**Kick-off: passive wearable seat**

Assembly workers, surgeons' assistants and pickers stand for whole shifts where a stool is in the way. We want a wearable chairless leg exoskeleton: worn over ordinary clothes and shoes, it lets the wearer walk about, then sit wherever they stop. It has no power supply and nothing to charge. It needn't stand up without its wearer.

Targets:
- Wearers up to 150 kg, with half the weight on each leg. A hard sit at twice that load mustn't break it.
- Lowest seat no higher than 520 mm, at least 120 mm of adjustment in all, and steps of 40 mm or finer. The wearer picks between an upright perch and a more relaxed seat by hand, without tools.
- Mass 1.7 kg.
- Hard parts no more than 340 mm across at any setting, legs parallel, so that it doesn't catch on benches.
- Waists to 1,000 mm and thighs to 600 mm. Leg spacing adjusts by at least 20 mm.
- In walking, the knee bends freely to 50 degrees and nothing drags on the floor.
- A sideways push of 20 N at the bottom of either leg, with the legs crossed or spread, does no damage.
- Fifty sits a shift for three years, indoors, on dry floors, with sweat and wet cleaning.
- All fabric worn against the body comes off for washing without tools.

We plan 20,000 a year. It is a mid-priced product: employers buy it by the dozen, so cost counts, but not ahead of safety.

We are a components maker with our own toolroom and lines, so tooling is acceptable where the volume repays it. In house and at regular suppliers we have machining, sewing, sheet metal and welding, plastics and rubber moulding, castings, fastener making, tube work, heat treatment, plating and catalogue hardware.

**Design reasoning**

**What a sitting wearer does to one leg**

Half of 150 kg is 150 × 9.81 / 2 = 736 N. The middle of a seat under the thigh lies about 190 mm behind the knee, so the knee must hold 736 × 0.19 = 140 N m. On the relaxed seat the shin leans, and at full length the load stands about 16 degrees off its axis: 707 N along the leg and 203 N across it. These figures size the frame. Walking asks only for low mass and free joints.

**Behind the legs, not beside them**

A frame outside the legs is the obvious layout. But two thighs of 600 mm girth are about 190 mm across each, so they fill 380 mm before any frame is added, and the limit is 340. 

I choose two legs behind the wearer's own, 134 mm apart at the closest. Each has a pad under the thigh, a knee and a rubber foot. With the wearer's feet they make a four-legged stool.

**A knee that is free until it stops**

A stop at the knee's hub, 15 mm from its axis, would see 140 / 0.015 = 9.3 kN. Instead a strut hangs from the thigh, 43 mm behind and 36 mm above the knee, and slides down inside the shin. At the deeper stop its line passes 46 mm from the knee, so it carries 140 / 0.046 = 3.0 kN. A locking gas spring could hold any angle, but it would carry the same force over a 68 mm stroke, and would add seals and a release. A hard stop needs neither.

The strut lands on a selector, an 18 mm square shuttle through the shin. It has two ledges, and an 8 mm push changes the knee stop from 75 to 60 degrees. The pad leans 30 degrees from the thigh beam, so it stands at 75 or 90 degrees to the shin. A sprung plunger rides over a crest under the selector, which therefore rests only at its ends. I estimate 5 N to shift it greased and 16 N dry.

At 60 degrees the strut leans 4.5 degrees and pushes sideways with about 205 N. Two acetal shoes on a 4 mm dowel take that.

**Sharing the load at the knee pin**

The knee pin holds the thigh down with roughly 3.0 − 0.7 = 2.3 kN. Two outer fork ears alone, 2.7 mm long in the bore, would bear with 2,300 / (2 × 2.7 × 12) = 35 MPa. A second pair inside the thigh's cheeks brings this to about 17 MPa. The thigh's eyes are 7.8 mm thick and see 2,300 / (2 × 7.8 × 12) = 12 MPa. That is the mean; the bore's edge sees far more. With eyes of 5.8 mm I estimate up to 49 MPa there on a new pin, near the material's fatigue strength. The thicker eyes carry a quarter less on each millimetre, which takes about a fifth off the edge: 49 × 0.79 = 39 MPa.

Both main pins are steel tubes, 12 × 1.5. A low screw in each end seats on the tube, not on the plastic, so tightening never clamps the joint.

**Light boxes and ribs**

The volume gives 40,000 of each main piece a year, which repays moulds. PA6-GF30 weighs about half as much as aluminium at equal wall, and takes bosses, ribs and guides in one shot.

The thigh beam is a closed box, about 52 wide and 38 deep. Just above the strut it carries some 94 N m. With a second moment of area near 94,000 mm⁴, its front wall sees 94,000 × 21 / 94,000 = 21 MPa. A long core hollows it, so its inside tapers. The shin is a 42 mm tube with a latticed gusset in front, cored from both ends up to a bulkhead under the selector. The strut and inner leg are cored from two sides down to a middle web, which keeps walls thin without a long core.

**Length that can't slip**

A friction clamp at a coefficient of 0.2 would need 707 / 0.2 = 3.5 kN of squeeze. A sprung button in one of five square windows, 33 mm apart, holds positively. It bears on about 4 × 8 mm, or 22 MPa.

At full length the sole is 179 mm below the shin's mouth, which makes 203 × 0.179 = 36 N m there. A horn on the inner leg's top reaches up beside the bulkhead's rib and keeps 80 mm of guide.

The foot is a closed natural rubber cap, stretched over a barbed stub, with 8 mm of solid rubber below it. No screw can work through to the floor.

**Keeping two legs together without fighting the hips**

A link between the pads sets their spacing in three places, 14 mm apart. A rigid link would take 20 N × 0.8 m = 16 N m from a pushed foot. So each end has an upright and a fore-and-aft pivot, and the link's rod turns freely in its sleeve while a catch in a ring groove holds the width.

With crossed legs the pads lean on each other and pull on the link. I take 250 N. That corresponds to rims touching 60 mm below the link: 20 × (805 − 60) / 60 = 248 N. Their straight sides lie 27 to 81 mm below it, and a touch higher up would pull harder.

**Following the shoe and the body**

Two bars, face to face, tie each leg to the heel. They set from 152 to 214 mm between pivots in five places, 15.5 mm apart. The same bar serves at both ends of a link; the right leg's are mirrored.

Belt, thigh and instep straps are elastic webbing; hangers and heel straps are polyester. All are bought at woven width, hot-cut at the ends and closed with hook tape anywhere along their loop faces. The thigh strap slips edgewise behind a split keeper in the pad.

**Small metal and bought parts**

Pin screws and pivot pins are cold-headed. The tubes are sawn, tapped and tempered. Springs are stainless wire. Strap loops, hook tape, tapping screws, dowels, spring pins and rubber spacers come from catalogues. There are no cables or hoses.

**Putting it together and taking it apart**

1. Foot, lug and sprung button go on the inner leg.
2. Plunger and spring drop into the shin. The selector's ramps press them down as it enters from the rear, and its cap is screwed on.
3. The inner leg slides in with its button pressed.
4. The strut gets its shoes, is pinned to the thigh and fed into the shin; then the knee pin goes in.
5. Shoe links, cross link and straps follow.

One 5 mm key size fits all eight pin screws. Pressed past the last window, the button lets the inner leg out for cleaning. The link's pivot pins are pressed in and aren't meant for service.

**Check against the brief**

- 150 kg: to be tested. The thigh's knee bore is the first place to watch; I estimate up to 39 MPa at its edge with a new pin. If it cracks, the wearer falls, so fatigue data for moist nylon must show that this is low enough, and sawn-up mouldings that eyes so thick have no voids.
- Hard sit at twice the load: to be tested. I estimate about 67 MPa at that edge, less than double because the pin then bears on more of the bore, against some 110 at break.
- Lowest seat: met. 403 cos 15° − 45 sin 15° + 89 = 467 mm, where 520 is allowed.
- Adjustment: met over all wearers. The highest seat is 535 + 89 = 624 mm, a range of 157 where 120 is asked, in leg steps of 33 where 40 would do. A short wearer who must do without the two longest settings, so as not to trip, keeps 157 − 2 × 33 = 91. That is short of 120, so I ask the buyer whether each wearer must have the full range.
- Two postures by hand: met; the selector's 8 mm push needs no tool, and an estimated 16 N even when dry.
- Mass 1.7 kg: missed. I estimate 1.95 kg, most of it in the thighs and shins. Thinner walls would weaken the seat, so I ask the buyer: may it weigh this, plus what the changes here add?
- Width: met. The pads span 294 mm at the widest setting, within the 340.
- Waist and thigh: met, at about 1,160 and 700 mm unstretched, for 1,000 and 600.
- Leg spacing: met, 28 mm for at least 20.
- Ordinary clothes and shoes: not shown. The instep strap takes 270 to 360 mm round a shoe before it stretches; the fit must be tried on common work shoes and trousers.
- Nothing to charge: met; there is no motor or battery.
- Knee free to 50 degrees: met; the first stop is at 60.
- Nothing drags: missed. At the shortest setting the foot hangs about 110 mm above the heel pivot, but a long setting on a short wearer brings it down. Let out by 132 mm, it hangs 22 mm below that pivot and can trip the wearer. A stop set to the wearer's leg length must bar such settings, yet come off to let the inner leg out for cleaning; it costs short wearers some adjustment. Where it can hold the inner leg without weakening it is still to be worked out.
- 20 N at a foot: missed. The rod beside the width catch's pocket is the link's weakest place, and rims that touch high up would load it beyond the 250 N I took. At 27 mm the pull is 20 × (805 − 27) / 27 = 576 N. Rod and sleeve must both be thickened to take it, and the catch's shallow grip in its groove checked at the same pull. How thick they must be, and how much swing that leaves the pads, is still to be worked out.
- Three years' sitting, sweat and cleaning: to be tested.
- Washing: met; all straps come off by hand.
- Cost: not costed; moulds, pieces and assembly must still be priced.

There are three further weak spots. The gap between strut head and shin closes in sitting and can pinch a finger; a flexible cover must keep fingers out, and how it folds without being caught there itself is still to be worked out. The strut stops the knee at 75 degrees, so the leg can't fold flat, which the brief doesn't ask. And a heavy wearer who falls sideways may break the cross link, because the pads swing inward only 19.5 degrees before the link meets a rim, and a thicker sleeve will leave them less. That stays open: before release the link must get more swing, or a joint that gives way without harm.

The model that follows doesn't have the leg-length stop, the thicker cross link, its added swing or yielding joint, or the finger cover yet, and it can't be released without them, or before the buyer has agreed to the weight and answered on the short wearer's range. Nor can the seat be sold before it has passed the tests still open above.

design.py (build123d, millimetres) builds the pieces and their assembly, and ends with product, the parts list, where each made piece names the folder of its shop programs. Its other words: bodies: what moves as one, the first standing still; joins: how the copies of a body hold; joints: a tree, each at 0 in the pose drawn; flexible: thin and springy; stops: copies that meet at the end of a range; loops: pins that close a linkage; followers: pushed along until they touch; springs: their two ends; order: each copy with the way it comes from, and how far; show: about six seconds of the product at work; stands: false if it is held, hung or bolted down; mounted: what a wall, door or bench holds; slings: cloth or cord fast to two bodies; yearly: how many are made in a year; spec: the ratings, loads, sizes and flows of such a product. Part 1 of 3:

FILE: design.py
import functools
import math

from build123d import *


# A passive wearable seat. The wearer faces +y. Heights of a leg's pieces count from its knee, depths from the shin's axis.
KNEE_HEIGHT = 539
LEG_X = 67
WALL = 3
DRAFT = 1
RIB_DRAFT = 0.5
PIN_DRAFT = 0.6
CORE_DRAFT = 0.35
PLAY = 0.3

# Knee: a slider-crank of thigh, strut and shin
KNEE_Y = 45
STRUT_Y, STRUT_Z = 2, 36
STRUT_LENGTH = 97  # between its pins
HIGH_SEAT, LOW_SEAT = 60, 75  # knee angles at the two stops: the seat stands at 90 and at 75 degrees to the shin
AXLE_D, AXLE_BORE, AXLE_CHAMFER = 12, 12.2, 0.4  # steel tubes, 12 x 1.5
AXLE_THREAD, AXLE_PITCH, AXLE_THREAD_DEPTH = 10, 1, 8
AXLE_FLOAT = 0.1  # a screw seats on each end of the tube and leaves the joint free
SCREW_L, SCREW_HEAD_D, SCREW_HEAD_H, SCREW_KEY, SCREW_SOCKET = 6, 15, 1.4, 5, 4

# Seat pad
PAD_HALF, PAD_TOP, PAD_BOTTOM = 66, 297, 124
PAD_TOP_ROUND, PAD_BOTTOM_ROUND = 54, 65
PAD_Y, PAD_Z, PAD_LEAN = 25.5, 212, 30
PAD_T, PAD_DISH, RIM_R, RIM_LAND = 2.5, 5, 2.5, 0.2
PAD_CURL_Z, PAD_CURL, PAD_LIP_Z, PAD_LIP = 245, 6.5, 166, 15  # the rear curls up, the front lip turns down
HANGER_WINDOW, HANGER_Z, HANGER_BAR = (280.5, 290), 285, 4
BAND_Z, BAND_W, BAND_T = 152.5, 35, 1
KEEPER_HALF, BAND_SLOT, KEEPER_SLIT, KEEPER_SLANT = 5, 4, 2.5, 30

# Thigh beam
BEAM_HALF, BEAM_REAR, BEAM_FRONT = 26.5, 24, 62
BEAM_DRAFT, BEAM_TAPER, BEAM_EDGE = 1.8, 0.3, 2
REAR_WALL, FRONT_WALL, CHEEK_T, CHEEK_WEDGE = 3, 1.9, 2.7, 0.9  # the sides thicken toward the rear
KNEE_R, CHEEK_R, FLARE_Z, FLARE_R = 15.4, 14, 74, 34
KNEE_HUB, KNEE_GROOVE = 4.5, 1
HOOD_Y, HOOD_Z, HOOD_RIB_PITCH = 5.5, 55.3, 10
HOOD_SLOT_W, HOOD_SLOT_H, HOOD_SLOT_Z, HOOD_SLOT_DEPTH = 4, 5, 62, 1
STRUT_BOSS_X, STRUT_BOSS_R, LINING_X = 25.3, 10, 19
RIB_FOOT_Z, RIB_T, RIB_INNER_X = 140, 3.2, 20.9
RIB_CREST = ((-15, 262), (-15, 242), (20.5, 176))
STRAIGHT_STOP_Z = -0.5  # the edge of the beam's front wall lands on the fork's

# Shin
TUBE_R, TUBE_BOTTOM, MOUTH_Z = 21.2, -356, -51
SWELL, SWELL_Z = 0.6, -308  # the tube's end follows the draft of its bore
FORK_HALF, FORK_GAP, FORK_BOTTOM, EAR_R, EAR_SEAT = 34, 31, -74, 17.5, 0.3  # the gap leaves room for thick eyes on the thigh
FORK_FRONT = ((33, FORK_BOTTOM), (41, -36), (57.5, -12.2))
FORK_WALL = 2.4
INNER_EAR_X, INNER_EAR_T, INNER_EAR_DRAFT, INNER_EAR_WEDGE, INNER_EAR_TIP = 20.5, 3, 0.3, 2.5, 33  # a second ear inside each cheek takes half of its load
SHOULDER_HOLE_D, SHOULDER_HOLES = 4, ((18, -55), (25.5, -55), (25, -65))
GUSSET_HALF, GUSSET_END, GUSSET_ROOT, GUSSET_BLEND = 20.4, -212, 0.8, (2, 4.4)  # its sides thicken under the fork, and blend into it
GUSSET_FRONT = ((32.5, FORK_BOTTOM + 2), (30, -140), (22, -201))
FINS, FIN_PITCH, FIN_T, FIN_GAP = 5, 6.3, 2, 1  # round fins fill the gap that would open at the knee's front
GUIDE_R = 18.05  # the strut's guide at its floor
LEG_Y = 0.7  # the inner leg's bore lies forward, which thickens the wall at the windows
BORE_R, BORE_DRAFT, BORE_LEAD = 17.8, 0.25, 1.5
LAND_R, SIDE_LAND, RAIL_LAND = 17.7, 3, 10  # parallel lands under the inner leg's flanks and rails
KEY_W, KEY_Y = 3.6, 15.3
WINDOW, WINDOW_R, WINDOW_Z, STEP, STEPS = 13, 2.5, -165.5, 33, 5
WINDOW_RIM, WINDOW_RIM_H = 2, 0.8
BEZEL, BEZEL_R, BEZEL_REAR, BEZEL_FRONT = 25, 5, -23.5, 34
BULKHEAD_T = 3.5
LATTICE, LATTICE_RIB = STEP / 2, 1.1

# Seat angle selector
SELECTOR, SELECTOR_R, SELECTOR_Z = 18, 1.5, -131.5
SELECTOR_REAR, SELECTOR_FRONT = -25.5, 41
SELECTOR_TRAVEL, SELECTOR_SHOULDER, NECK_D, CAP_SEAT = 8, 15.4, 8, 21.6
CAP_SOCKET, CAP_FLOOR = 2, 2.5
PLUNGER_D, PLUNGER_L, PLUNGER_CAP, NOSE_D, NOSE_TIP, DETENT_DEPTH = 7, 10.5, 1.2, 3.6, 0.2, 13.4
DETENT_RAMP = 30  # greased, the selector shifts with 5 N, and with 16 N if it runs dry
NECK_LEAD, BODY_LEAD = 1.8, 2.8  # heights of the lead-ins that press the plunger down as the selector goes in

# Strut and its slide shoes
HEAD_R, HEAD_HALF, HEAD_RIM, HUB_R, HUB_HALF = 17.5, 18.5, 2, 8.6, 18.7
SHANK_HALF, SHANK_DEPTH, SHANK_REAR_SIDE, SHANK_FRONT_SIDE = 15.5, 9.5, -3.2, 7.5
TONGUE_HALF, TONGUE_DEPTH, TONGUE_TIP, TONGUE_ROOT, STRUT_WEB = 9, 6, 7, 9, 2.2
TRUSS_PITCH, TRUSS_HALF, TRUSS_TOP, TRUSS_CELLS = 8, 5.8, -24.5, 8
SHOE_X, SHOE_R, SHOE_HALF, SHOE_TOP, SHOE_BOTTOM = 9.4, 17.8, 13, 6.5, -10
DOWEL_D, DOWEL_L, DOWEL_SEAT, DOWEL_BORE = 4, 32, 3.9, 4.1  # ISO 2338, pressed into both shoes

# Inner leg, height button and foot
LEG_R, LEG_TOP, LEG_BOTTOM, LEG_FIELD, LEG_WEB, LEG_LATTICE = 17.5, -155.5, -378, 14.3, 1.4, 19
RAIL_IN, RAIL_OUT = 2.1, 4.7
HORN_Y, HORN_HALF = 7, 7  # it reaches up beside the bulkhead's rib and lengthens the guide
BUTTON, BUTTON_TOP, BUTTON_DOME, BUTTON_TRAVEL = 12.6, -23.3, 20, 6
BUTTON_EAR, BUTTON_SHOULDER, BUTTON_BACK, BUTTON_FLOOR, BUTTON_SEAT = 9.1, -7, 6, 12.5, -15
KEEP_D, KEEP_L, KEEP_WALL = 2, 16, 0.4  # an ISO 8752 pin ahead of one ear keeps a button in its pocket
FOOT_W, FOOT_D, FOOT_H, SOLE_H = 25, 28, 25, 6
STUB_W, STUB_D, STUB_H, STUB_WALL, STUB_CROWN = 18, 20, 17, 2.4, (3, 2)  # the leg's end stands on 8 of solid rubber
BARB, BARB_H, BARB_DEPTH, FOOT_GRIP = 0.8, 2.4, 10, 0.2  # the foot is stretched over it like a crutch's tip

# Shoe link
ROOT_Y, ROOT_Z = 32.6, -368.5
LINK_LENGTH, LINK_ANGLE = 152, 18
BAR_LENGTH, BAR_T, BAR_HALF, BAR_BODY, BAR_FLANGE, BAR_GAP = 137, 4.9, 10, 7.5, 2.2, 0.15
COLLAR_LENGTH, COLLAR_HALF, HOOK_LENGTH = 30, 12.6, 9
CLEVIS_GAP, CLEVIS_HALF, CLEVIS_R, CLEVIS_REACH = 5.05, 9.5, 6, 11
LUG_H, LUG_T, PEG_X, PEG_D = 18, 4, 6, 3.8
HEEL_W, HEEL_H, HEEL_T, HEEL_TUNNEL = 22, 16, 6, 2  # the strap passes its tunnel with its hook patches on
PIN_D, LINK_PIN_L = 4, 19
PIN_RIM, PIN_HEAD_H, PIN_GRIP, PIN_PLAY = 1.5, 1.2, 0.04, 0.25  # of all pivot pins: the head, the press in a seat and the play in a bore
SPACER_D, SPACER_L = 8, 6  # rubber, squeezed between bar and ear
# A sprung catch in the lower bar's collar holds the length: its tooth stands in one of the upper bar's notches
GROOVE_HALF, GROOVE_DEPTH, NOTCHES, NOTCH_Y = 2.5, 2.3, 5, 5.5
LATCH_Z, LATCH_T, LATCH_HALF, LATCH_EAR, LATCH_BACK, LATCH_TRAVEL, LATCH_PLAY = -116, 3.1, 3.5, 5, -1, 3.4, 0.2
TOOTH_HALF, TOOTH_Y, TOOTH_H, LATCH_SEAT, LATCH_FLOOR = 2.5, 1.7, 2.1, 1, -10

# Cross link
CROSS_Y, CROSS_Z = -40, 269.5
BLOCK_R, BLOCK_HALF, BLOCK_END, TILT_X, BLOCK_WALL = 14, 11, 13, 22, 3.6
BLOCK_REAR_ROUND, BLOCK_FRONT_ROUND = 5, 9
EYE_HALF, EYE_END, EYE_FLARE = 6.3, 7.2, 8
POST_R, POST_WALL, GUSSET_Y = 7, 3.6, -22
CROSS_PIN_D, TILT_PIN_L, BLOCK_PIN_L = 5, 19, 27.5
POCKET_SWING = (-23, 60)
SLEEVE_END, SLEEVE_MOUTH, SLEEVE_R, RIDGE_R = -30.5, 25, 12, 13.5
SLEEVE_REAR, SLEEVE_REAR_R, FINGER_BEVEL = 11, 20, 1  # a low back and bevelled windows let a fingertip follow the catch
ROD_R, ROD_TIP = 8.5, -26.6
CATCH, CATCH_DOME, CATCH_X, WIDTH_STEP, WIDTH_STEPS = 6.8, 15, -19, 14, 3
CATCH_R, RACE_R, RACE_FILLET = 10.5, 10.7, 0.9  # the catch's crown and the floor of its ring grooves, about the rod's axis
CATCH_EAR, CATCH_SHOULDER, CATCH_BACK, CATCH_FLOOR, CATCH_SPRING_SEAT, CATCH_TRAVEL = 5.5, -1.2, 1.3, 5, -7.8, 3.5

# Textiles
BELT_Z, BELT_W, BELT_T, BELT_HALF, BELT_DEPTH, BELT_FLAT, BELT_TILT = 439.5, 35, 1.5, 139.5, 230, 82, 3.3
HANGER_W, HANGER_T, HANGER_Y = 30, 1, -12
HANGER_KINK, HANGER_EASE, HANGER_TAIL = 413, 40, 55
BAND_OUT, BAND_IN, BAND_REAR, BAND_R, BAND_TAIL = 92, -65.5, 65.9, 63, 160
RING_X, RING_SPAN, RING_BAR, RING_OPENING = 13, 12.5, 4.5, 38.5  # a stock loop for 38 webbing
TAPE_T, TAPE_W, TAPE_L = 1.5, 25, 50  # hook tape, bedded in a strap's loop face
SHOE_STRAP_T, HEEL_STRAP_W, HEEL_TAIL, INSTEP_W, INSTEP_Y = 0.8, 12, 85, 25, 145
INSTEP_HALF, INSTEP_HALF_H, INSTEP_R, INSTEP_Z = 20.5, 23, 12.5, -2.5
SHOE_RING_SPAN, SHOE_RING_BAR, SHOE_RING_OPENING = 8, 3.5, 27.5  # a stock loop for 25 webbing
PATCH_T, PATCH_L = 0.7, 30  # low moulded hooks

# Coil springs: wire, outside diameter, active coils, free length
HEIGHT_SPRING = (0.7, 7, 12, 36)
WIDTH_SPRING = (0.45, 4.4, 11, 18.5)
DETENT_SPRING = (0.5, 4.9, 8, 16.5)
LINK_SPRING = (0.35, 3, 11, 14)

SIDES = (-1, 1)
UPWARD = (Align.CENTER, Align.CENTER, Align.MIN)
DOWNWARD = (Align.CENTER, Align.CENTER, Align.MAX)


def sin(angle):
    return math.sin(math.radians(angle))


def cos(angle):
    return math.cos(math.radians(angle))


def tan(angle):
    return math.tan(math.radians(angle))


def strut_pose(flexion):
    """The strut at a knee angle, seen from the shin: the height of its lower pin, and its lean."""
    dy, dz = STRUT_Y - KNEE_Y, STRUT_Z
    y, z = KNEE_Y + dy * cos(flexion) - dz * sin(flexion), dy * sin(flexion) + dz * cos(flexion)
    lean = math.degrees(math.asin(-y / STRUT_LENGTH))
    return z - STRUT_LENGTH * cos(lean), lean


SHOE_Z, STRUT_LEAN = strut_pose(0)
FLOOR_Z = SELECTOR_Z - SELECTOR / 2 - 0.05
DETENT_STROKE = (SELECTOR_TRAVEL / 2 - NOSE_TIP) * tan(DETENT_RAMP)
NOSE_L = DETENT_STROKE + PLAY
PLUNGER_Z = SELECTOR_Z - SELECTOR / 2 - PLAY  # its shoulder
FIN_R = BEAM_FRONT - FRONT_WALL - FIN_GAP - KNEE_Y
KNEE_PIN_HALF, STRUT_PIN_HALF = FORK_HALF - EAR_SEAT + AXLE_FLOAT, STRUT_BOSS_X + AXLE_FLOAT
SCREW_BLANK = AXLE_THREAD - 0.65 * AXLE_PITCH
CAP_Y = CAP_SEAT + SELECTOR_TRAVEL
LUG_Y = ROOT_Y - CLEVIS_REACH - LUG_T
HEEL_Y, HEEL_Z = ROOT_Y + LINK_LENGTH * sin(LINK_ANGLE), ROOT_Z - LINK_LENGTH * cos(LINK_ANGLE)
TUNNEL_Y = CLEVIS_REACH + HEEL_T / 2 + 0.1
LINK_SHUT, LINK_OPEN = BAR_LENGTH + SPACER_D / 2 - LINK_LENGTH, 2 * (BAR_LENGTH - COLLAR_LENGTH) - LINK_LENGTH
LINK_STEP = LINK_OPEN / (NOTCHES - 1)
LINK_SPRING_L, LINK_SPRING_X = LATCH_SEAT - LATCH_FLOOR, BAR_GAP + (LATCH_T + LATCH_PLAY) / 2
PIN_SEAT, PIN_BORE = PIN_D - PIN_GRIP, PIN_D + PIN_PLAY
CROSS_SEAT, CROSS_BORE = CROSS_PIN_D - PIN_GRIP, CROSS_PIN_D + PIN_PLAY
EYE_X = LEG_X - TILT_X
POST_HALF = BLOCK_R - BLOCK_WALL - PLAY
CATCH_PLACES = [CATCH_X + k * WIDTH_STEP for k in range(WIDTH_STEPS)]
POCKET_H = BUTTON + 0.5
BUTTON_KEEP = (BUTTON_EAR - KEEP_D / 4, BUTTON_SHOULDER - KEEP_D / 2)
CATCH_KEEP = (CATCH_X + CATCH_EAR - KEEP_D / 4, CATCH_SHOULDER - KEEP_D / 2)
HEIGHT_SPRING_L = BUTTON_FLOOR - BUTTON_SEAT
WIDTH_SPRING_L = CATCH_FLOOR - CATCH_SPRING_SEAT
BELT_RISE = BELT_Z - HANGER_KINK - HANGER_EASE * sin(BELT_TILT)
THIGH_TAPE_ARC = math.degrees(TAPE_L / (BAND_R + (BAND_T + TAPE_T) / 2))
INSTEP_ROLL = 4 * SHOE_STRAP_T + PATCH_T + 0.1
SHOE_RING_Y = INSTEP_HALF_H - 3 * SHOE_STRAP_T - PATCH_T - SHOE_RING_BAR / 2 - 0.15
DETENT_SPRING_L = PLUNGER_Z - PLUNGER_CAP - FLOOR_Z + DETENT_DEPTH


def facing(y):
    """A sketch plane across the leg at depth y, with x to the right and z up; it faces the rear."""
    return Plane.XZ.offset(-y)


def outline(plane, *corners):
    """A closed outline; a corner's third number rounds it."""
    with BuildSketch(plane) as sketch:
        Polygon(*[corner[:2] for corner in corners], align=None)
        for corner in corners:
            if len(corner) > 2:
                fillet(sketch.vertices().sort_by_distance((*corner[:2], 0))[0], corner[2])
    return sketch.sketch


def flank(x, y=0, z=0, along_y=0, along_z=0):
    """A side face through (x, y, z) that moves out along +x by these angles as y and z rise."""
    return Plane((x, y, z), z_dir=(1, -tan(along_y), -tan(along_z)))


def web(profile, outer, inner=None):
    """A side profile filled between a flank and its mirror image, or as a pair of walls between two flanks."""
    with BuildPart() as part:
        extrude(profile, amount=2 * FORK_HALF, dir=(1, 0, 0))
        split(bisect_by=outer, keep=Keep.BOTTOM)
        if inner:
            split(bisect_by=inner, keep=Keep.TOP)
        mirror(about=Plane.YZ)
    return part.part


def tangent_way(a, b):
    """The heading of the straight from one round (u, v, radius) to the next; a positive radius turns left."""
    du, dv = b[0] - a[0], b[1] - a[1]
    return math.degrees(math.atan2(dv, du) - math.asin((b[2] - a[2]) / math.hypot(du, dv)))


def touch(round_, way, aside=0):
    """Where a line of that heading touches a round, moved aside to its right."""
    return round_[0] + (round_[2] + aside) * sin(way), round_[1] - (round_[2] + aside) * cos(way)


def lever(a, b):
    """The side profile round two bosses (y, z, radius)."""
    there, back = tangent_way(a, b), tangent_way(b, a)
    with BuildSketch(Plane.YZ) as sketch:
        with BuildLine():
            Line(touch(a, there), touch(b, there))
            ThreePointArc(touch(b, there), touch(b, there + (back - there) % 360 / 2), touch(b, back))
            Line(touch(b, back), touch(a, back))
            ThreePointArc(touch(a, back), touch(a, back + (there - back) % 360 / 2), touch(a, there))
        make_face()
    return sketch.sketch


def across(y, z, *corners):
    """A profile (x, radius) turned about a pin's axis, and its mirror image."""
    with BuildPart() as part:
        revolve(outline(Plane((0, y, z)), *corners), Axis((0, y, z), (1, 0, 0)))
        mirror(about=Plane.YZ)
    return part.part


def diamonds(y, half, top, bottom, pitch, level, clear, squared=()):
    """The pockets between diagonal ribs in a field at depth y, one of them at that level, clear of some rectangles (x, z, width, length).
    Those at the squared ends run out straight."""
    side = pitch / math.sqrt(2) - LATTICE_RIB
    rows = range(math.floor(2 * (bottom - level) / pitch), math.ceil(2 * (top - level) / pitch) + 1)
    with BuildSketch(facing(y)) as sketch:
        with Locations(*[(column * pitch / 2, level + row * pitch / 2) for row in rows for column in range(-2, 3) if (row + column) % 2 == 0]):
            Rectangle(side, side, rotation=45)
        for z in squared:
            with Locations((0, z)):
                Rectangle(2 * half, 2 * pitch / 3)
        with Locations((0, (top + bottom) / 2)):
            Rectangle(2 * half, top - bottom, mode=Mode.INTERSECT)
        for x, z, width, length in clear:
            with Locations((x, z)):
                Rectangle(width, length, mode=Mode.SUBTRACT)
    return [face for face in sketch.sketch.faces() if face.area > 12]


# ---- Thigh
def stop_z(y):
    """The height of the front wall's edge, which stops the knee at straight."""
    return STRAIGHT_STOP_Z - (BEAM_FRONT - y) * tan(RIB_DRAFT)


def pad_y(z, x=0):
    """The depth of the pad's middle surface."""
    curl = PAD_CURL * (max(z - PAD_CURL_Z, 0) / (PAD_TOP - PAD_CURL_Z)) ** 2
    lip = PAD_LIP * (max(PAD_LIP_Z - z, 0) / (PAD_LIP_Z - PAD_BOTTOM)) ** 2
    return PAD_Y + (PAD_Z - z) * tan(PAD_LEAN) + curl - lip + PAD_DISH * (x / PAD_HALF) ** 2


def pad_sheet(behind, ahead, half=PAD_HALF + 4, beyond=4):
    """The dished sheet that the pad is cut from, so far behind and ahead of its middle surface."""
    count = 16
    with BuildPart() as sheet:
        for k in range(count):
            z = PAD_BOTTOM - beyond + k * (PAD_TOP - PAD_BOTTOM + 2 * beyond) / (count - 1)
            slant = math.hypot(1, pad_y(z + 0.5) - pad_y(z - 0.5))
            with BuildSketch(Plane.XY.offset(z)):
                with BuildLine():
                    rear = ThreePointArc(*[(x, pad_y(z, x) - behind * slant) for x in (-half, 0, half)])
                    front = ThreePointArc(*[(x, pad_y(z, x) + ahead * slant) for x in (half, 0, -half)])
                    Line(rear @ 1, front @ 0)
                    Line(front @ 1, rear @ 0)
                make_face()
        loft()
    return sheet.part


def pad():
    """The oval plate, two half ellipses and straight sides seen from the rear, with a round rim."""
    half, upper, lower = PAD_HALF - RIM_R, PAD_TOP - PAD_TOP_ROUND, PAD_BOTTOM + PAD_BOTTOM_ROUND
    edge = [(half * sin(a), lower - (PAD_BOTTOM_ROUND - RIM_R) * cos(a)) for a in range(-10, 91, 10)]
    edge += [(half, lower + (upper - lower) * k / 5) for k in range(1, 5)]
    edge += [(half * cos(a), upper + (PAD_TOP_ROUND - RIM_R) * sin(a)) for a in range(0, 101, 10)]
    line = [Vector(x, pad_y(z, x), z) for x, z in edge]
    with BuildPart() as rim:
        for before, here, after in zip(line, line[1:], line[2:]):
            with BuildSketch(Plane(here, x_dir=(before - after).cross(Vector(0, 1, 0)), z_dir=after - before)):
                Circle(RIM_R)
        loft()
    with BuildPart() as plate:
        add(pad_sheet(PAD_T / 2, PAD_T / 2))
        with BuildSketch(facing(0)):
            with BuildLine():
                front = EllipticalCenterArc((0, lower), half, PAD_BOTTOM_ROUND - RIM_R, 180, arc_size=180)
                rear = EllipticalCenterArc((0, upper), half, PAD_TOP_ROUND - RIM_R, 0, arc_size=180)
                Line(front @ 1, rear @ 0)
                Line(rear @ 1, front @ 0)
            make_face()
        extrude(amount=2 * BEAM_FRONT, both=True, mode=Mode.INTERSECT)
        add(rim.part)
        mirror(rim.part, about=Plane.YZ)
        Box(2 * (PAD_HALF - RIM_LAND), 4 * PAD_TOP, 4 * PAD_TOP, mode=Mode.INTERSECT)  # a land at the parting line
    return plate.part


def in_pad(*heights):
    """Points of a side profile that lie within the pad's thickness."""
    return [(pad_y(z) + 0.3, z) for z in heights]


def thigh_core():
    """The beam's hollow and the room between its cheeks, open toward the knee. The cheeks are lined at the strut's pin."""
    lean, low = tan(CORE_DRAFT), -3 * EAR_R
    rear, front, lip, peak = BEAM_REAR + REAR_WALL, BEAM_FRONT - FRONT_WALL, PAD_LIP_Z - 20, PAD_Z - 7
    under = [(pad_y(z) - PAD_T * 0.7, z) for z in (peak, PAD_LIP_Z, PAD_LIP_Z - 10)]
    profile = outline(Plane.YZ, (-CHEEK_R - 6, low), (-CHEEK_R - 6, HOOD_Z + 5), (HOOD_Y, HOOD_Z + 5), (HOOD_Y, HOOD_Z), (HOOD_Y + 2.5, HOOD_Z), (rear, FLARE_Z - 2, FLARE_R),
                      *under, (front - lip * lean, lip), *[(y, stop_z(y)) for y in (front, BEAM_FRONT + 0.5)], (BEAM_FRONT + 1, low))
    rib = outline(Plane.YZ, (HOOD_Y + 1, HOOD_Z), (rear - 1, HOOD_Z), (rear - 0.5, FLARE_Z + 15), (HOOD_Y + 1, FLARE_Z + 15))
    edge, foot = STRUT_Y + STRUT_BOSS_R + 1, STRUT_Z - STRUT_BOSS_R
    lining = outline(Plane.YZ, (-CHEEK_R - 7, foot), (edge, foot, STRUT_BOSS_R), (edge + 1, FLARE_Z), (-CHEEK_R - 7, FLARE_Z))
    with BuildPart() as core:
        add(web(profile, flank(BEAM_HALF - CHEEK_T, BEAM_FRONT, 0, BEAM_DRAFT + CHEEK_WEDGE, -CORE_DRAFT)))
        add(web(lining, flank(FORK_HALF), flank(LINING_X, STRUT_Y, STRUT_Z, 0, -RIB_DRAFT)), mode=Mode.SUBTRACT)
        add(web(rib, flank(1, 0, HOOD_Z, 0, DRAFT)), mode=Mode.SUBTRACT)
        add(web(rib, flank(HOOD_RIB_PITCH + 1, 0, HOOD_Z, 0, DRAFT), flank(HOOD_RIB_PITCH - 1, 0, HOOD_Z, 0, -DRAFT)), mode=Mode.SUBTRACT)
    return core.part


def keeper_slots():
    """Two slots and a slanting slit leave a split keeper in the pad: the finished thigh strap is slipped in edgewise"""
    with BuildPart() as slots:
        with BuildSketch(facing(BAND_REAR)):
            with Locations(*[(side * (KEEPER_HALF + BAND_SLOT / 2), BAND_Z) for side in SIDES]):
                RectangleRounded(BAND_SLOT, BAND_W + 1.4, 0.8)
            with Locations((0, BAND_Z)):
                Rectangle((2 * KEEPER_HALF + BAND_SLOT) / cos(KEEPER_SLANT), KEEPER_SLIT, rotation=KEEPER_SLANT)
        extrude(amount=BAND_REAR - pad_y(BAND_Z + BAND_W / 2) + 6, taper=DRAFT)
    return slots.part


def hood_slots(slope):
    """Three shallow slots in the hood over the strut's head, each above a rib."""
    with BuildPart() as slots:
        with BuildSketch(facing(0)):
            with Locations((0, HOOD_SLOT_Z)):
                with GridLocations(HOOD_RIB_PITCH, 1, 3, 1):
                    RectangleRounded(HOOD_SLOT_W, HOOD_SLOT_H, 1.2)
        extrude(amount=-BEAM_REAR, taper=DRAFT)
        split(bisect_by=Plane((0, BEAM_REAR, FLARE_Z), z_dir=(0, sin(slope), -cos(slope))).offset(-HOOD_SLOT_DEPTH), keep=Keep.TOP)
    return slots.part


def cross_post():
    """A post under the pad's rear, on which the cross link's end block turns. Two gussets on each side tie it to the outer ribs"""
    tip, lean = CROSS_Y - POST_R - 1, tan(RIB_DRAFT)
    root = in_pad(CROSS_Z - POST_HALF - 0.1, CROSS_Z, CROSS_Z + POST_HALF + 0.1)
    (y0, z0), _, (y1, z1) = root
    with BuildPart() as post:
        extrude(outline(Plane.YZ, *root, (tip, z1 - (y1 - tip) * lean), (tip, z0 + (y0 - tip) * lean)), amount=2 * POST_R, both=True)
        with BuildSketch(Plane.XY.offset(CROSS_Z)):
            with BuildLine():
                end = CenterArc((0, CROSS_Y), POST_R, 180, 180)
                Polyline(end @ 1, (POST_R - CROSS_Y * 2 * lean, -CROSS_Y), (CROSS_Y * 2 * lean - POST_R, -CROSS_Y), end @ 0)
            make_face()
            with Locations((0, CROSS_Y)):
                Circle(CROSS_BORE / 2, mode=Mode.SUBTRACT)
        extrude(amount=BLOCK_R, both=True, mode=Mode.INTERSECT)
        crest = RIB_CREST[0][0] + BEAM_EDGE
        slope = outline(Plane.XY.offset(CROSS_Z), *[(side * x, y) for side in SIDES for x, y in ((0.5, GUSSET_Y - 4), (RIB_INNER_X, crest), (RIB_INNER_X, 10))[::side]])
        with BuildPart():
            for low in (z0 + 0.5, CROSS_Z + 0.5):
                extrude(outline(Plane.YZ, *in_pad(low, low + WALL), (GUSSET_Y - 4, low + WALL - 0.2), (GUSSET_Y - 4, low + 0.2)), amount=RIB_INNER_X + 1, both=True)
            extrude(slope, amount=BLOCK_R, both=True, mode=Mode.INTERSECT)
    return post.part


@functools.cache
def make_thigh():
    knee, cheek = (KNEE_Y, 0, KNEE_R - 0.6), (STRUT_Y, STRUT_Z, CHEEK_R)
    flare, under = tangent_way((BEAM_REAR, FLARE_Z, 0), cheek), tangent_way(cheek, knee)
    crest_y, ahead = RIB_CREST[0][0], BEAM_FRONT + 0.5
    step = [(y, stop_z(y)) for y in (KNEE_Y + math.sqrt(knee[2] ** 2 - STRAIGHT_STOP_Z ** 2), BEAM_FRONT)]
    seat = in_pad(PAD_CURL_Z, 262, 280, PAD_TOP + 1)
    with BuildSketch(Plane.YZ) as profile:
        with BuildLine():
            Polyline(*step, (BEAM_FRONT, PAD_TOP), (crest_y + 5, PAD_TOP))
            FilletPolyline((crest_y + 5, PAD_TOP), *RIB_CREST, (BEAM_REAR, RIB_FOOT_Z), (BEAM_REAR, FLARE_Z), touch(cheek, flare), radius=(30, 50, 120, 200, FLARE_R))
            ThreePointArc(touch(cheek, flare), touch(cheek, -90), touch(cheek, under))
            Line(touch(cheek, under), touch(knee, under))
            ThreePointArc(touch(knee, under), touch(knee, 0), step[0])
        make_face()
    with BuildPart() as thigh:
        add(web(profile.sketch, flank(BEAM_HALF, BEAM_FRONT, 0, BEAM_DRAFT, -BEAM_TAPER)))
        fillet([e for e in thigh.edges() if (e @ 0).X * (e @ 1).X > 100 and abs(e.center().Z - STRAIGHT_STOP_Z) > 0.5 and e.center().Z < PAD_TOP - 1], BEAM_EDGE)
        extrude(outline(Plane.YZ, (ahead, PAD_BOTTOM + 10), *in_pad(144, 154, PAD_LIP_Z), *seat, (ahead, PAD_TOP + 1)), amount=FORK_HALF, both=True, mode=Mode.SUBTRACT)
        # Three ribs run up under the pad
        room = outline(Plane.YZ, (BEAM_REAR, RIB_FOOT_Z - 10), (BEAM_REAR + 2, PAD_TOP), (CROSS_Y, PAD_TOP), (CROSS_Y, RIB_FOOT_Z - 10))
        add(web(room, flank(RIB_INNER_X, BEAM_REAR, RIB_FOOT_Z, -RIB_DRAFT, -0.8), flank(RIB_T / 2, BEAM_REAR, 0, RIB_DRAFT)), mode=Mode.SUBTRACT)
        add(cross_post())
        with BuildSketch(facing(CROSS_Y - POST_R - 1)):  # the post is cored down to the pad
            with Locations((0, CROSS_Z)):
                Rectangle(2 * (POST_R - POST_WALL), 2 * (POST_HALF - POST_WALL))
        extrude(amount=CROSS_Y - POST_R - 1 - pad_y(CROSS_Z - POST_HALF), taper=RIB_DRAFT, mode=Mode.SUBTRACT)
        # Bosses thicken the knee's eyes out to the fork's ears, and their bevels lead the fork on; seats for the strut pin's screws
        thrust = FORK_GAP - 2 * AXLE_FLOAT
        add(across(KNEE_Y, 0, (0, 0), (0, KNEE_R + 0.25), (thrust - 0.8, KNEE_R - 0.05), (thrust, KNEE_R - 0.8), (thrust, 0)))
        hub, floor = AXLE_BORE / 2 + KNEE_HUB, thrust - KNEE_GROOVE  # a ring groove in each holds grease
        add(across(KNEE_Y, 0, (thrust, hub), (floor, hub + 0.1), (floor, hub + 1.5), (thrust, hub + 1.6)), mode=Mode.SUBTRACT)
        add(across(STRUT_Y, STRUT_Z, (0, 0), (0, STRUT_BOSS_R + 0.4), (STRUT_BOSS_X, STRUT_BOSS_R), (STRUT_BOSS_X, 0)))
        add(pad())
        add(thigh_core(), mode=Mode.SUBTRACT)
        with Locations(*[Location((0, y, z), (0, 90, 0)) for y, z in ((KNEE_Y, 0), (STRUT_Y, STRUT_Z))]):
            Cylinder(AXLE_BORE / 2, 2 * FORK_HALF, mode=Mode.SUBTRACT)
        add([keeper_slots(), hood_slots(flare)], mode=Mode.SUBTRACT)
        with BuildSketch(facing(0)):
            with Locations((0, sum(HANGER_WINDOW) / 2)):
                RectangleRounded(HANGER_W + 2, HANGER_WINDOW[1] - HANGER_WINDOW[0], 1)
        extrude(amount=-CROSS_Y, mode=Mode.SUBTRACT)
        with Locations((0, pad_y(HANGER_Z), HANGER_Z)):
            Cylinder(HANGER_BAR / 2, HANGER_W + 5, rotation=(0, 90, 0))
    return thigh.part


# ---- Shin
def inner_ears():
    """They rise from the fork's floor, in line with the gusset's sides, thin toward the tube, and clear the beam's front wall and the strut's head at every angle"""
    eye, tip = (KNEE_Y, 0, FIN_R), (INNER_EAR_TIP, EAR_R - FORK_GAP * tan(RIB_DRAFT), 0)
    crown = tangent_way(eye, tip)
    with BuildSketch(Plane.YZ) as profile:
        with BuildLine():
            back = FilletPolyline((INNER_EAR_TIP - 3, tip[1]), (TUBE_R - 1, MOUTH_Z + 8), (TUBE_R - 10, MOUTH_Z), radius=20)
            Polyline(touch(eye, crown), tip[:2], back @ 0)
            Polyline(back @ 1, (0, MOUTH_Z), (0, FORK_BOTTOM), (KNEE_Y + FIN_R + 1, FORK_BOTTOM), touch(eye, 91))
            RadiusArc(touch(eye, 91), touch(eye, crown), -FIN_R)
        make_face()
    return web(profile.sketch, flank(INNER_EAR_X, 0, 0, 0, -INNER_EAR_DRAFT), flank(INNER_EAR_X - INNER_EAR_T, KNEE_Y, 0, -INNER_EAR_WEDGE, INNER_EAR_DRAFT))


def shin_top_core():
    """The room in the fork, less the tube, inner ears and fins that stand in it, and the guide of the strut's shoes."""
    top, floor, ear, rear = 2 * EAR_R, FORK_BOTTOM + WALL, KNEE_Y + 2 * EAR_R, FORK_WALL - TUBE_R - 0.6
    (y0, _), (y1, z1), (y2, z2) = FORK_FRONT
    stop = [(y, stop_z(y) - 0.05) for y in (KNEE_Y + FIN_R - 0.5, ear)]
    room = outline(Plane.YZ, (-2 * TUBE_R, top), (-2 * TUBE_R, MOUTH_Z), (rear, MOUTH_Z), (rear + 0.2, floor, TUBE_R - WALL), (y0 - FORK_WALL, floor), (y1 - FORK_WALL, z1 + 1.2, 75),
                   (y2 - FORK_WALL, z2 + 2), *stop, (ear, top))
    tie = outline(Plane.YZ, (-WALL / 2 - 0.2, FORK_BOTTOM), (-WALL / 2, MOUTH_Z), (WALL / 2, MOUTH_Z), (WALL / 2 + 0.2, FORK_BOTTOM))
    inner, heel = HEAD_HALF + PLAY, KNEE_Y + AXLE_BORE / 2 + 0.5
    corners = outline(Plane.XY.offset(MOUTH_Z), (-11, rear - 1), (11, rear - 1), (11, -15), (inner + 1, 0), (inner + 1, 12.4), (-inner - 1, 12.4), (-inner - 1, 0), (-11, -15))  # filled, to spare the tool knife edges
    with BuildSketch(Plane.YZ) as eye:
        with Locations((KNEE_Y, 0)):
            Circle(KNEE_R + PLAY)
    with BuildSketch(Plane.YZ) as fin:
        with Locations((KNEE_Y, 0)):
            Circle(FIN_R)
        Polygon((KNEE_Y, 1), (KNEE_Y, -30), (KNEE_Y + FIN_R + 0.6, -30), (KNEE_Y + FIN_R - 0.05, 1), align=None)
        Polygon((heel - 0.3, -30), (ear, -30), (ear, top), (heel + 0.3, top), align=None, mode=Mode.INTERSECT)
    side = flank(FORK_GAP, 0, 0, 0, RIB_DRAFT)
    with BuildPart() as core:
        add(web(room, side))
        add(web(eye.sketch, side, flank(INNER_EAR_X + 1.5, 0, 0, 0, -RIB_DRAFT)))  # the front wall is hollowed for the thigh's eyes
        add(web(outline(Plane.YZ, (BEAM_REAR, EAR_R - 2), (ear, EAR_R - 2), (ear, EAR_R + 1), (BEAM_REAR, EAR_R + 1)), flank(FORK_GAP, 0, EAR_R - 2, 0, 20)))  # lead-in
        with Locations((0, 0, FORK_BOTTOM)):
            Cone(TUBE_R + 0.35, TUBE_R + 0.1, MOUTH_Z - FORK_BOTTOM, align=UPWARD, mode=Mode.SUBTRACT)
        extrude(corners, amount=FORK_BOTTOM - MOUTH_Z, taper=-RIB_DRAFT, mode=Mode.SUBTRACT)
        add([inner_ears(), web(tie, flank(FORK_HALF))], mode=Mode.SUBTRACT)
        for x in range(FINS // 2 + 1):
            middle = x * FIN_PITCH
            add(web(fin.sketch, flank(middle + FIN_T / 2, 0, 0, 0, -RIB_DRAFT), flank(middle - FIN_T / 2, 0, 0, 0, RIB_DRAFT) if x else None), mode=Mode.SUBTRACT)
        mouth, seat, low = GUIDE_R + (MOUTH_Z - FLOOR_Z) * tan(BORE_DRAFT), PLUNGER_D / 2 + 0.1, FLOOR_Z - DETENT_DEPTH
        revolve(outline(Plane.XZ, (0, low), (seat, low), (seat + 0.1, FLOOR_Z), (GUIDE_R, FLOOR_Z), (mouth, MOUTH_Z - 2.5), (mouth + 1.2, MOUTH_Z + 0.5), (0, MOUTH_Z + 0.5)))
    return core.part


def shin_bottom_core():
    """The inner leg's bore with its lands and key, up to the ribbed bulkhead"""
    top, stop = FLOOR_Z - BULKHEAD_T, LEG_TOP + PLAY
    mouth = BORE_R + (top - TUBE_BOTTOM) * tan(BORE_DRAFT)
    with BuildPart() as core:
        with Locations((0, LEG_Y, TUBE_BOTTOM)):
            Cone(mouth, BORE_R, top - TUBE_BOTTOM, align=UPWARD)
        with BuildSketch(Plane.XY.offset(TUBE_BOTTOM)):
            with Locations((0, LEG_Y)):
                for side in SIDES:
                    Rectangle(2 * TUBE_R, SIDE_LAND, rotation=side * 30)
                with PolarLocations(LAND_R, 2, 90):
                    Trapezoid(RAIL_LAND + 4, 6, 60, rotation=90)
                Circle(LAND_R, mode=Mode.SUBTRACT)
            with Locations((0, LEG_Y + KEY_Y + 2)):
                Rectangle(KEY_W, 4)
        extrude(amount=top - TUBE_BOTTOM, mode=Mode.SUBTRACT)
        with Locations((0, LEG_Y, TUBE_BOTTOM)):
            Cone(mouth, KEY_Y - 1, (mouth - KEY_Y + 1) * BORE_LEAD, align=UPWARD)  # lead-in
        with BuildSketch(Plane.XY.offset(top)):
            Rectangle(2 * TUBE_R, WALL + 1)
            Rectangle(KEY_W, 2 * TUBE_R)
            Circle(PLUNGER_D / 2 + WALL)
        extrude(amount=stop - top, taper=DRAFT, mode=Mode.SUBTRACT)
    return core.part


def square_bore(y, z, size, radius, depth, taper=0):
    """A rounded square from depth y toward the rear, or toward the front if depth is negative."""
    with BuildPart() as part:
        with BuildSketch(facing(y)):
            with Locations((0, z)):
                RectangleRounded(size, size, radius)
        extrude(amount=depth, taper=taper)
    return part.part


def shoulder_holes():
    with BuildPart() as holes:
        for x, z in SHOULDER_HOLES:
            with BuildSketch(facing(-TUBE_R - 2)):
                with Locations(*[(side * x, z) for side in SIDES]):
                    Circle(SHOULDER_HOLE_D / 2 + 0.1)
            extrude(amount=z - MOUTH_Z - 2, taper=PIN_DRAFT)
    return holes.part

@functools.cache
def make_shin():
    rear, ear, windows = -TUBE_R - 0.6, (KNEE_Y, 0, EAR_R), [WINDOW_Z - k * STEP for k in range(STEPS)]
    (y0, z0), bend, _ = FORK_FRONT
    rise, fall = tangent_way((*bend, 0), ear), tangent_way(ear, (rear, MOUTH_Z + 4, 0))
    with BuildPart() as gusset:
        add(web(outline(Plane.YZ, (0, FORK_BOTTOM + 2), *GUSSET_FRONT[:1], (*GUSSET_FRONT[1], 300), (*GUSSET_FRONT[2], 8), (8, GUSSET_END), (0, GUSSET_END)), flank(FORK_GAP)))
        sides = [[(GUSSET_HALF, GUSSET_END - 1), (GUSSET_HALF, FORK_BOTTOM + 0.3, blend), (FORK_HALF, FORK_BOTTOM + 0.3), (FORK_HALF, MOUTH_Z)] for blend in GUSSET_BLEND]
        loft([outline(facing(y), *side, *[(-x, *rest) for x, *rest in reversed(side)]) for y, side in zip((-1, BEZEL_FRONT), sides)], ruled=True, mode=Mode.INTERSECT)
        fillet([e for e in gusset.edges() if abs(e.center().X) > 10 and e.center().Y > 9 and min(v.Z for v in e.vertices()) < FORK_BOTTOM - 1 and e.length > 1 and abs((e % 0.5).Y) < 0.99], 1.2)
        field, relief = GUSSET_HALF - 2.2, 4.5
        with BuildSketch(facing(BEZEL_FRONT + 1), mode=Mode.PRIVATE) as beside_bezel:
            with Locations((0, SELECTOR_Z)):
                with GridLocations(1, (BEZEL - LATTICE_RIB) / 2, 1, 2):
                    Rectangle(2 * field, (BEZEL - 3 * LATTICE_RIB) / 2)
            with Locations((0, SELECTOR_Z + (BEZEL + relief) / 2)):
                with GridLocations(field + LATTICE_RIB / 2, 1, 2, 1):
                    Rectangle(field - LATTICE_RIB / 2, relief)
        frame = (0, SELECTOR_Z + (relief + LATTICE_RIB) / 2, 2 * GUSSET_HALF, BEZEL + relief + LATTICE_RIB)
        roots = [(side * field, FORK_BOTTOM, 2 * GUSSET_ROOT, 4 * LATTICE) for side in SIDES]
        cells = diamonds(BEZEL_FRONT + 1, field, FORK_BOTTOM - 2, GUSSET_END + 6, LATTICE, WINDOW_Z, [frame, *roots]) + list(beside_bezel.sketch.faces())
        extrude(cells, amount=BEZEL_FRONT - 9, taper=RIB_DRAFT, mode=Mode.SUBTRACT)
    with BuildPart() as shin:
        with BuildSketch(Plane.YZ):
            with BuildLine():
                FilletPolyline((0, FORK_BOTTOM), (y0, z0), bend, touch(ear, rise), radius=(2, 75))
                ThreePointArc(touch(ear, rise), touch(ear, 150), touch(ear, fall))
                FilletPolyline(touch(ear, fall), (rear, MOUTH_Z + 4), (rear, FORK_BOTTOM), (0, FORK_BOTTOM), radius=(5, TUBE_R))
            make_face()
        extrude(amount=FORK_HALF, both=True, taper=RIB_DRAFT)
        fillet(shin.faces().filter_by(Axis.X).edges(), 1.5)
        add(shoulder_holes(), mode=Mode.SUBTRACT)
        with BuildPart():  # the inner ears' tips rise to the height of the outer ones, for their gates
            add(inner_ears())
            split(bisect_by=Plane.XY.offset(2))
        revolve(outline(Plane.YZ, (0, TUBE_BOTTOM), (TUBE_R + SWELL, TUBE_BOTTOM, 0.8), (TUBE_R + SWELL, TUBE_BOTTOM + 20), (TUBE_R, SWELL_Z), (TUBE_R, MOUTH_Z - 1), (0, MOUTH_Z - 1)))
        add(gusset.part)
        with BuildPart():  # a low rim round each window
            for z in windows:
                add(square_bore(-TUBE_R - 2, z, WINDOW + 2 * WINDOW_RIM, WINDOW_R + WINDOW_RIM, -5, -DRAFT))
            Cylinder(TUBE_R + WINDOW_RIM_H, -TUBE_BOTTOM, rotation=(0, 0, -90), align=DOWNWARD, mode=Mode.INTERSECT)
        for face in (BEZEL_REAR, BEZEL_FRONT):
            with BuildPart(mode=Mode.PRIVATE) as bezel:
                add(square_bore(face, SELECTOR_Z, BEZEL, BEZEL_R, face * 0.6, -DRAFT))
                fillet(bezel.faces().sort_by_distance((0, 2 * face, SELECTOR_Z))[0].edges(), 0.8)
            add(bezel.part)
        seat = SCREW_HEAD_D / 2 + PLAY
        knee_bore = across(KNEE_Y, 0, (0, 0), (0, AXLE_BORE / 2), (FORK_HALF - EAR_SEAT, AXLE_BORE / 2), (FORK_HALF - EAR_SEAT, seat), (FORK_HALF + 1, seat + 1), (FORK_HALF + 1, 0))
        add([shin_top_core(), shin_bottom_core(), knee_bore], mode=Mode.SUBTRACT)
        # The selector passes through, over the bulkhead
        way = SELECTOR + 2 * PLAY
        add(square_bore(BEZEL_REAR - 1, FLOOR_Z + way / 2 - 0.15, way + 0.2, SELECTOR_R, BEZEL_REAR + 11, RIB_DRAFT), mode=Mode.SUBTRACT)
        with BuildPart(mode=Mode.SUBTRACT):
            add(square_bore(BEZEL_FRONT + 1, SELECTOR_Z, way + 0.2, SELECTOR_R, BEZEL_FRONT + 1 - GUIDE_R, RIB_DRAFT))
            with Locations((0, 0, SELECTOR_Z)):
                Cylinder(CAP_SEAT, BEZEL, rotation=(0, 0, 90), mode=Mode.SUBTRACT)
        with BuildSketch(facing(0)):
            with Locations((0, SELECTOR_Z)):
                Circle(NECK_D / 2 + PLAY)
        extrude(amount=-BEZEL_FRONT, mode=Mode.SUBTRACT)
        add([square_bore(-TUBE_R - 2, z, WINDOW + 0.1, WINDOW_R, -10, RIB_DRAFT) for z in windows], mode=Mode.SUBTRACT)
        with BuildSketch(facing(-TUBE_R - 1)):  # bevelled for a fingertip
            with Locations(*[(0, z) for z in windows]):
                RectangleRounded(WINDOW + 3.6, WINDOW + 2.2, WINDOW_R + 1.5)
        extrude(amount=-2.2, taper=45, mode=Mode.SUBTRACT)
    return shin.part


# ---- Strut, shoes and selector
@functools.cache
def strut_blank():
    """The strut without its two bores."""
    root, tip = TONGUE_ROOT - STRUT_LENGTH, -STRUT_LENGTH - TONGUE_TIP
    with BuildPart() as strut:
        with BuildSketch():
            with BuildLine():
                rear = ThreePointArc((-SHANK_HALF, SHANK_REAR_SIDE), (0, -SHANK_DEPTH), (SHANK_HALF, SHANK_REAR_SIDE))
                front = ThreePointArc((SHANK_HALF, SHANK_FRONT_SIDE), (0, SHANK_DEPTH), (-SHANK_HALF, SHANK_FRONT_SIDE))
                Line(rear @ 1, front @ 0)
                Line(front @ 1, rear @ 0)
            make_face()
        extrude(amount=root)
        extrude(outline(Plane.YZ, (-HEAD_R, 5), (-HEAD_R, root + 0.05), (HEAD_R, root + 0.05), (HEAD_R, 5)), amount=HEAD_HALF, both=True, taper=DRAFT, mode=Mode.INTERSECT)
        extrude(outline(Plane.YZ, (-TONGUE_DEPTH, root + 2), (-TONGUE_DEPTH, tip, 1), (TONGUE_DEPTH, tip, 1), (TONGUE_DEPTH, root + 2)), amount=TONGUE_HALF, both=True, taper=RIB_DRAFT)
        with BuildPart(mode=Mode.PRIVATE) as head:
            with BuildSketch(Plane.YZ):
                Circle(HEAD_R)
            extrude(amount=HEAD_HALF, both=True, taper=DRAFT)
            fillet(head.faces().filter_by(Axis.X).edges(), 1)
            Cylinder(HUB_R, 2 * HUB_HALF, rotation=(0, 90, 0))
        add(head.part)
        # Cored from both sides down to a middle web: sectors in the head, a truss in the shank
        for side in SIDES:
            with BuildSketch(Plane.YZ.offset(side * HUB_HALF)):
                Circle(HEAD_R - HEAD_RIM)
                Circle(HUB_R + 0.2, mode=Mode.SUBTRACT)
                with PolarLocations(HEAD_R / 2, 6, 30):
                    Rectangle(HEAD_R, 2, mode=Mode.SUBTRACT)
                for k in range(TRUSS_CELLS):
                    with Locations((0, TRUSS_TOP - k * TRUSS_PITCH)):
                        way = SIDES[k % 2] * TRUSS_HALF
                        Polygon((way, TRUSS_HALF), (way, -TRUSS_HALF), (-way, -0.7), (-way, 0.7), align=None)
                with Locations((0, TRUSS_TOP + TRUSS_PITCH)):
                    Polygon((TRUSS_HALF, -1.3), (TRUSS_HALF, -TRUSS_HALF), (-1, -2.8), (-1, -1.3), align=None)
                with Locations((0, TRUSS_TOP - TRUSS_CELLS * TRUSS_PITCH)):
                    Polygon((-TRUSS_HALF, 2), (-TRUSS_HALF, TRUSS_HALF), (-0.5, 3.5), (-0.5, 2), align=None)
                with Locations((0, root - 2.5)):
                    Rectangle(TONGUE_DEPTH + 0.5, 4)
            extrude(amount=-side * (HUB_HALF - STRUT_WEB / 2), taper=RIB_DRAFT, mode=Mode.SUBTRACT)
    return strut.part


def make_strut():
    with BuildPart() as strut:
        add(strut_blank())
        Cylinder(AXLE_BORE / 2, 2 * FORK_HALF, rotation=(0, 90, 0), mode=Mode.SUBTRACT)
        with Locations((0, 0, -STRUT_LENGTH)):
            Cylinder(DOWEL_BORE / 2, 2 * FORK_HALF, rotation=(0, 90, 0), mode=Mode.SUBTRACT)
    return strut.part


def make_slide_shoe():
    with BuildPart() as shoe:
        extrude(outline(Plane.YZ.offset(SHOE_X), (-SHOE_HALF, SHOE_BOTTOM, 2), (SHOE_HALF, SHOE_BOTTOM, 2), (SHOE_HALF, SHOE_TOP, 2), (-SHOE_HALF, SHOE_TOP, 2)), amount=SHOE_R, dir=(1, 0, 0), taper=DRAFT)
        revolve(outline(Plane.XZ, (0, SHOE_BOTTOM - 1), (SHOE_R - 1.2, SHOE_BOTTOM - 1), (SHOE_R, SHOE_BOTTOM + 1.5), (SHOE_R, SHOE_TOP - 1.5), (SHOE_R - 1.2, SHOE_TOP + 1), (0, SHOE_TOP + 1)), mode=Mode.INTERSECT)
        with BuildPart(mode=Mode.SUBTRACT):
            with BuildSketch(Plane.YZ.offset(SHOE_X)):
                with Locations(*[(side * (DOWEL_D + 3), (SHOE_TOP + SHOE_BOTTOM) / 2) for side in SIDES]):
                    RectangleRounded(4.5, SHOE_TOP - SHOE_BOTTOM - 5, 1)
                with Locations((0, SHOE_BOTTOM + 3.9)):
                    RectangleRounded(DOWEL_D, 3.2, 1)
            extrude(amount=SHOE_R / 2, taper=DRAFT)
            Cylinder(SHOE_R - 2.4, 2 * SHOE_R, mode=Mode.INTERSECT)
        revolve(outline(Plane.XY, (SHOE_X, 0), (SHOE_X, DOWEL_SEAT / 2 + 0.4), (SHOE_X + 0.6, DOWEL_SEAT / 2), (SHOE_R, DOWEL_SEAT / 2), (SHOE_R, 0)), Axis.X, mode=Mode.SUBTRACT)
    return shoe.part


def ledge(flexion, y):
    """The height above the selector's axis of the strut's end face, at depth y and that knee angle."""
    z, lean = strut_pose(flexion)
    return z - TONGUE_TIP / cos(lean) + y * tan(lean) - SELECTOR_Z - 0.03


def detent_channel():
    """The plunger's way under the selector. Its two ramps meet in a crest, so the selector rests only at its ends; its mouth has lead-ins for nose and skirt"""
    low, crest, roof = -SELECTOR / 2, SELECTOR_TRAVEL / 2, NOSE_L - SELECTOR / 2
    ramp, mouth, foot = NOSE_L / tan(DETENT_RAMP), SELECTOR_SHOULDER + 1, SELECTOR_SHOULDER - BODY_LEAD / tan(DETENT_RAMP)
    rise = (mouth - foot) * tan(DETENT_RAMP)
    profile = outline(Plane.YZ, (-NOSE_D / 2 - 0.6, low), (crest, low), (crest - ramp, roof), (-NOSE_D / 2 - 0.5, roof))
    way_in = outline(Plane.YZ, (crest, low), (mouth, low), (mouth, roof + rise), (foot, roof), (crest + ramp, roof))
    with BuildPart() as channel:
        add([web(face, flank(NOSE_D / 2 + PLAY, 0, low, 0, -DRAFT)) for face in (profile, way_in)])
        add(web(outline(Plane.YZ, (foot, low), (mouth, low), (mouth, low + rise)), flank(PLUNGER_D / 2 + PLAY, 0, low, 0, -DRAFT)))
    return channel.part


def shoulder_cores():
    with BuildPart() as cores:
        with BuildSketch(facing(SELECTOR_SHOULDER)):
            with Locations(*[(side * (NECK_D / 2 + 1.8), 0) for side in SIDES]):
                RectangleRounded(2.2, NECK_D + 2, 0.8)
            with Locations((0, NECK_D / 2 + 1.5)):
                Circle(1)
        extrude(amount=SELECTOR_SHOULDER - TONGUE_DEPTH - 4, taper=DRAFT)
    return cores.part


def make_selector():
    half, notch = SELECTOR / 2, TONGUE_DEPTH + 0.6
    lean = tan(RIB_DRAFT) * SELECTOR
    with BuildPart() as selector:
        # The strut drops into the notch for the low seat; pushed rearward, the high ledge lies under it
        profile = outline(Plane.YZ, (SELECTOR_REAR, -half, 1), (SELECTOR_SHOULDER - 1, -half), (SELECTOR_SHOULDER, 1 - half),
                          (SELECTOR_SHOULDER - lean, ledge(HIGH_SEAT, SELECTOR_SHOULDER - SELECTOR_TRAVEL)), (notch + lean, ledge(HIGH_SEAT, notch - SELECTOR_TRAVEL)),
                          (notch, ledge(LOW_SEAT, notch)), (-notch, ledge(LOW_SEAT, -notch)), (-notch - 1.5, half), (SELECTOR_REAR + lean, half, 1))
        extrude(profile, amount=SELECTOR, both=True)
        section = outline(facing(0), (-half, -half - 0.01, SELECTOR_R), (half, -half - 0.01, SELECTOR_R), (half - lean, half + 0.01, SELECTOR_R), (lean - half, half + 0.01, SELECTOR_R))
        extrude(section, amount=SELECTOR_FRONT, both=True, mode=Mode.INTERSECT)
        add([detent_channel(), shoulder_cores()], mode=Mode.SUBTRACT)
        with BuildSketch(facing(SELECTOR_SHOULDER - 1)):
            Circle(NECK_D / 2)
        extrude(amount=SELECTOR_SHOULDER - 1 - CAP_Y - CAP_SOCKET)
        tip, under = CAP_Y + CAP_SOCKET, -NECK_D / 2 - 1
        lead_in = outline(Plane.YZ, (tip - (NECK_LEAD + 1) / tan(DETENT_RAMP), under), (tip, under), (tip, NECK_LEAD - NECK_D / 2))
        extrude(lead_in, amount=NECK_D, both=True, mode=Mode.SUBTRACT)
        with BuildSketch(facing(CAP_Y + CAP_SOCKET)):
            Circle(1.2)  # pilot for ST2.9
        extrude(amount=CAP_Y + CAP_SOCKET - SELECTOR_SHOULDER + 5, mode=Mode.SUBTRACT)
        with BuildSketch(Plane.XY.offset(-half)):
            with Locations(*[(side * 3.9, (SELECTOR_REAR - notch) / 2 - 0.5) for side in SIDES]):
                RectangleRounded(6, -notch - SELECTOR_REAR - 6, 1)
        extrude(amount=SELECTOR - WALL, taper=RIB_DRAFT, mode=Mode.SUBTRACT)
    return selector.part


def make_detent_plunger():
    r, nose, bore = PLUNGER_D / 2, NOSE_D / 2, DETENT_SPRING[1] / 2 + 0.1
    with BuildPart() as plunger:
        revolve(outline(Plane.XZ, (0, -PLUNGER_CAP), (bore, -PLUNGER_CAP), (bore + 0.09, -PLUNGER_L), (r - 0.05, -PLUNGER_L), (r + 0.05, -0.3), (r - 0.25, 0), (nose + 0.03, 0),
                        (nose, NOSE_L - (nose - NOSE_TIP) * tan(DETENT_RAMP)), (NOSE_TIP, NOSE_L), (0, NOSE_L)))
    return plunger.part


def make_selector_cap():
    length = SELECTOR_FRONT - CAP_Y
    with BuildPart() as cap:
        add(square_bore(0, 0, SELECTOR, SELECTOR_R, -length, DRAFT))
        fillet(cap.faces().sort_by(Axis.Y)[-1].edges(), 1)
        with BuildSketch(facing(0)):
            RectangleRounded(SELECTOR - 3.4, SELECTOR - 3.4, 0.8)
            Circle(NECK_D / 2 + 1.6, mode=Mode.SUBTRACT)
        extrude(amount=WALL - length, taper=DRAFT, mode=Mode.SUBTRACT)
        revolve(outline(Plane.XY, (0, 0), (NECK_D / 2 + 0.1, 0), (NECK_D / 2 + 0.1, CAP_SOCKET), (1.6, CAP_SOCKET), (1.6, CAP_SOCKET + CAP_FLOOR), (3, CAP_SOCKET + CAP_FLOOR), (3.1, length), (0, length)), Axis.Y, mode=Mode.SUBTRACT)
    return cap.part


# ---- Inner leg
def button_pocket(size, radius, ears, mouth, floor):
    """The room for a button along y, and for its ears, which reach from one x to the other."""
    with BuildPart() as pocket:
        with BuildSketch(facing(mouth)):
            RectangleRounded(size + 0.7, size + 0.7, radius)
            with Locations((sum(ears) / 2, 0)):
                RectangleRounded(ears[1] - ears[0] + 0.9, size / 3 + 0.9, 0.6)
        extrude(amount=mouth - floor, taper=RIB_DRAFT)
    return pocket.part


def foot_stub(less=0):
    """The barbed stub that carries the foot, or the foot's socket, which is so much less a side. Its end follows the crown of the sole"""
    x, y, (run, rise) = STUB_W / 2 - less, STUB_D / 2 - less, STUB_CROWN
    edge = [(x, 1), (x, -BARB_DEPTH), (x + BARB, -BARB_DEPTH), (x + BARB, -BARB_DEPTH - 0.6), (x, -BARB_DEPTH - BARB_H), (x, 1 - STUB_H), (x - 1, -STUB_H)]
    crown = [(y, 1), (y, rise - STUB_H), (y - run, -STUB_H - 0.1)]
    with BuildPart() as stub:
        extrude(outline(facing(0), *edge, *[(-u, v) for u, v in reversed(edge)]), amount=y, both=True, taper=RIB_DRAFT)
        extrude(outline(Plane.YZ, *crown, *[(-u, v) for u, v in reversed(crown)]), amount=STUB_W, both=True, mode=Mode.INTERSECT)
    return stub.part
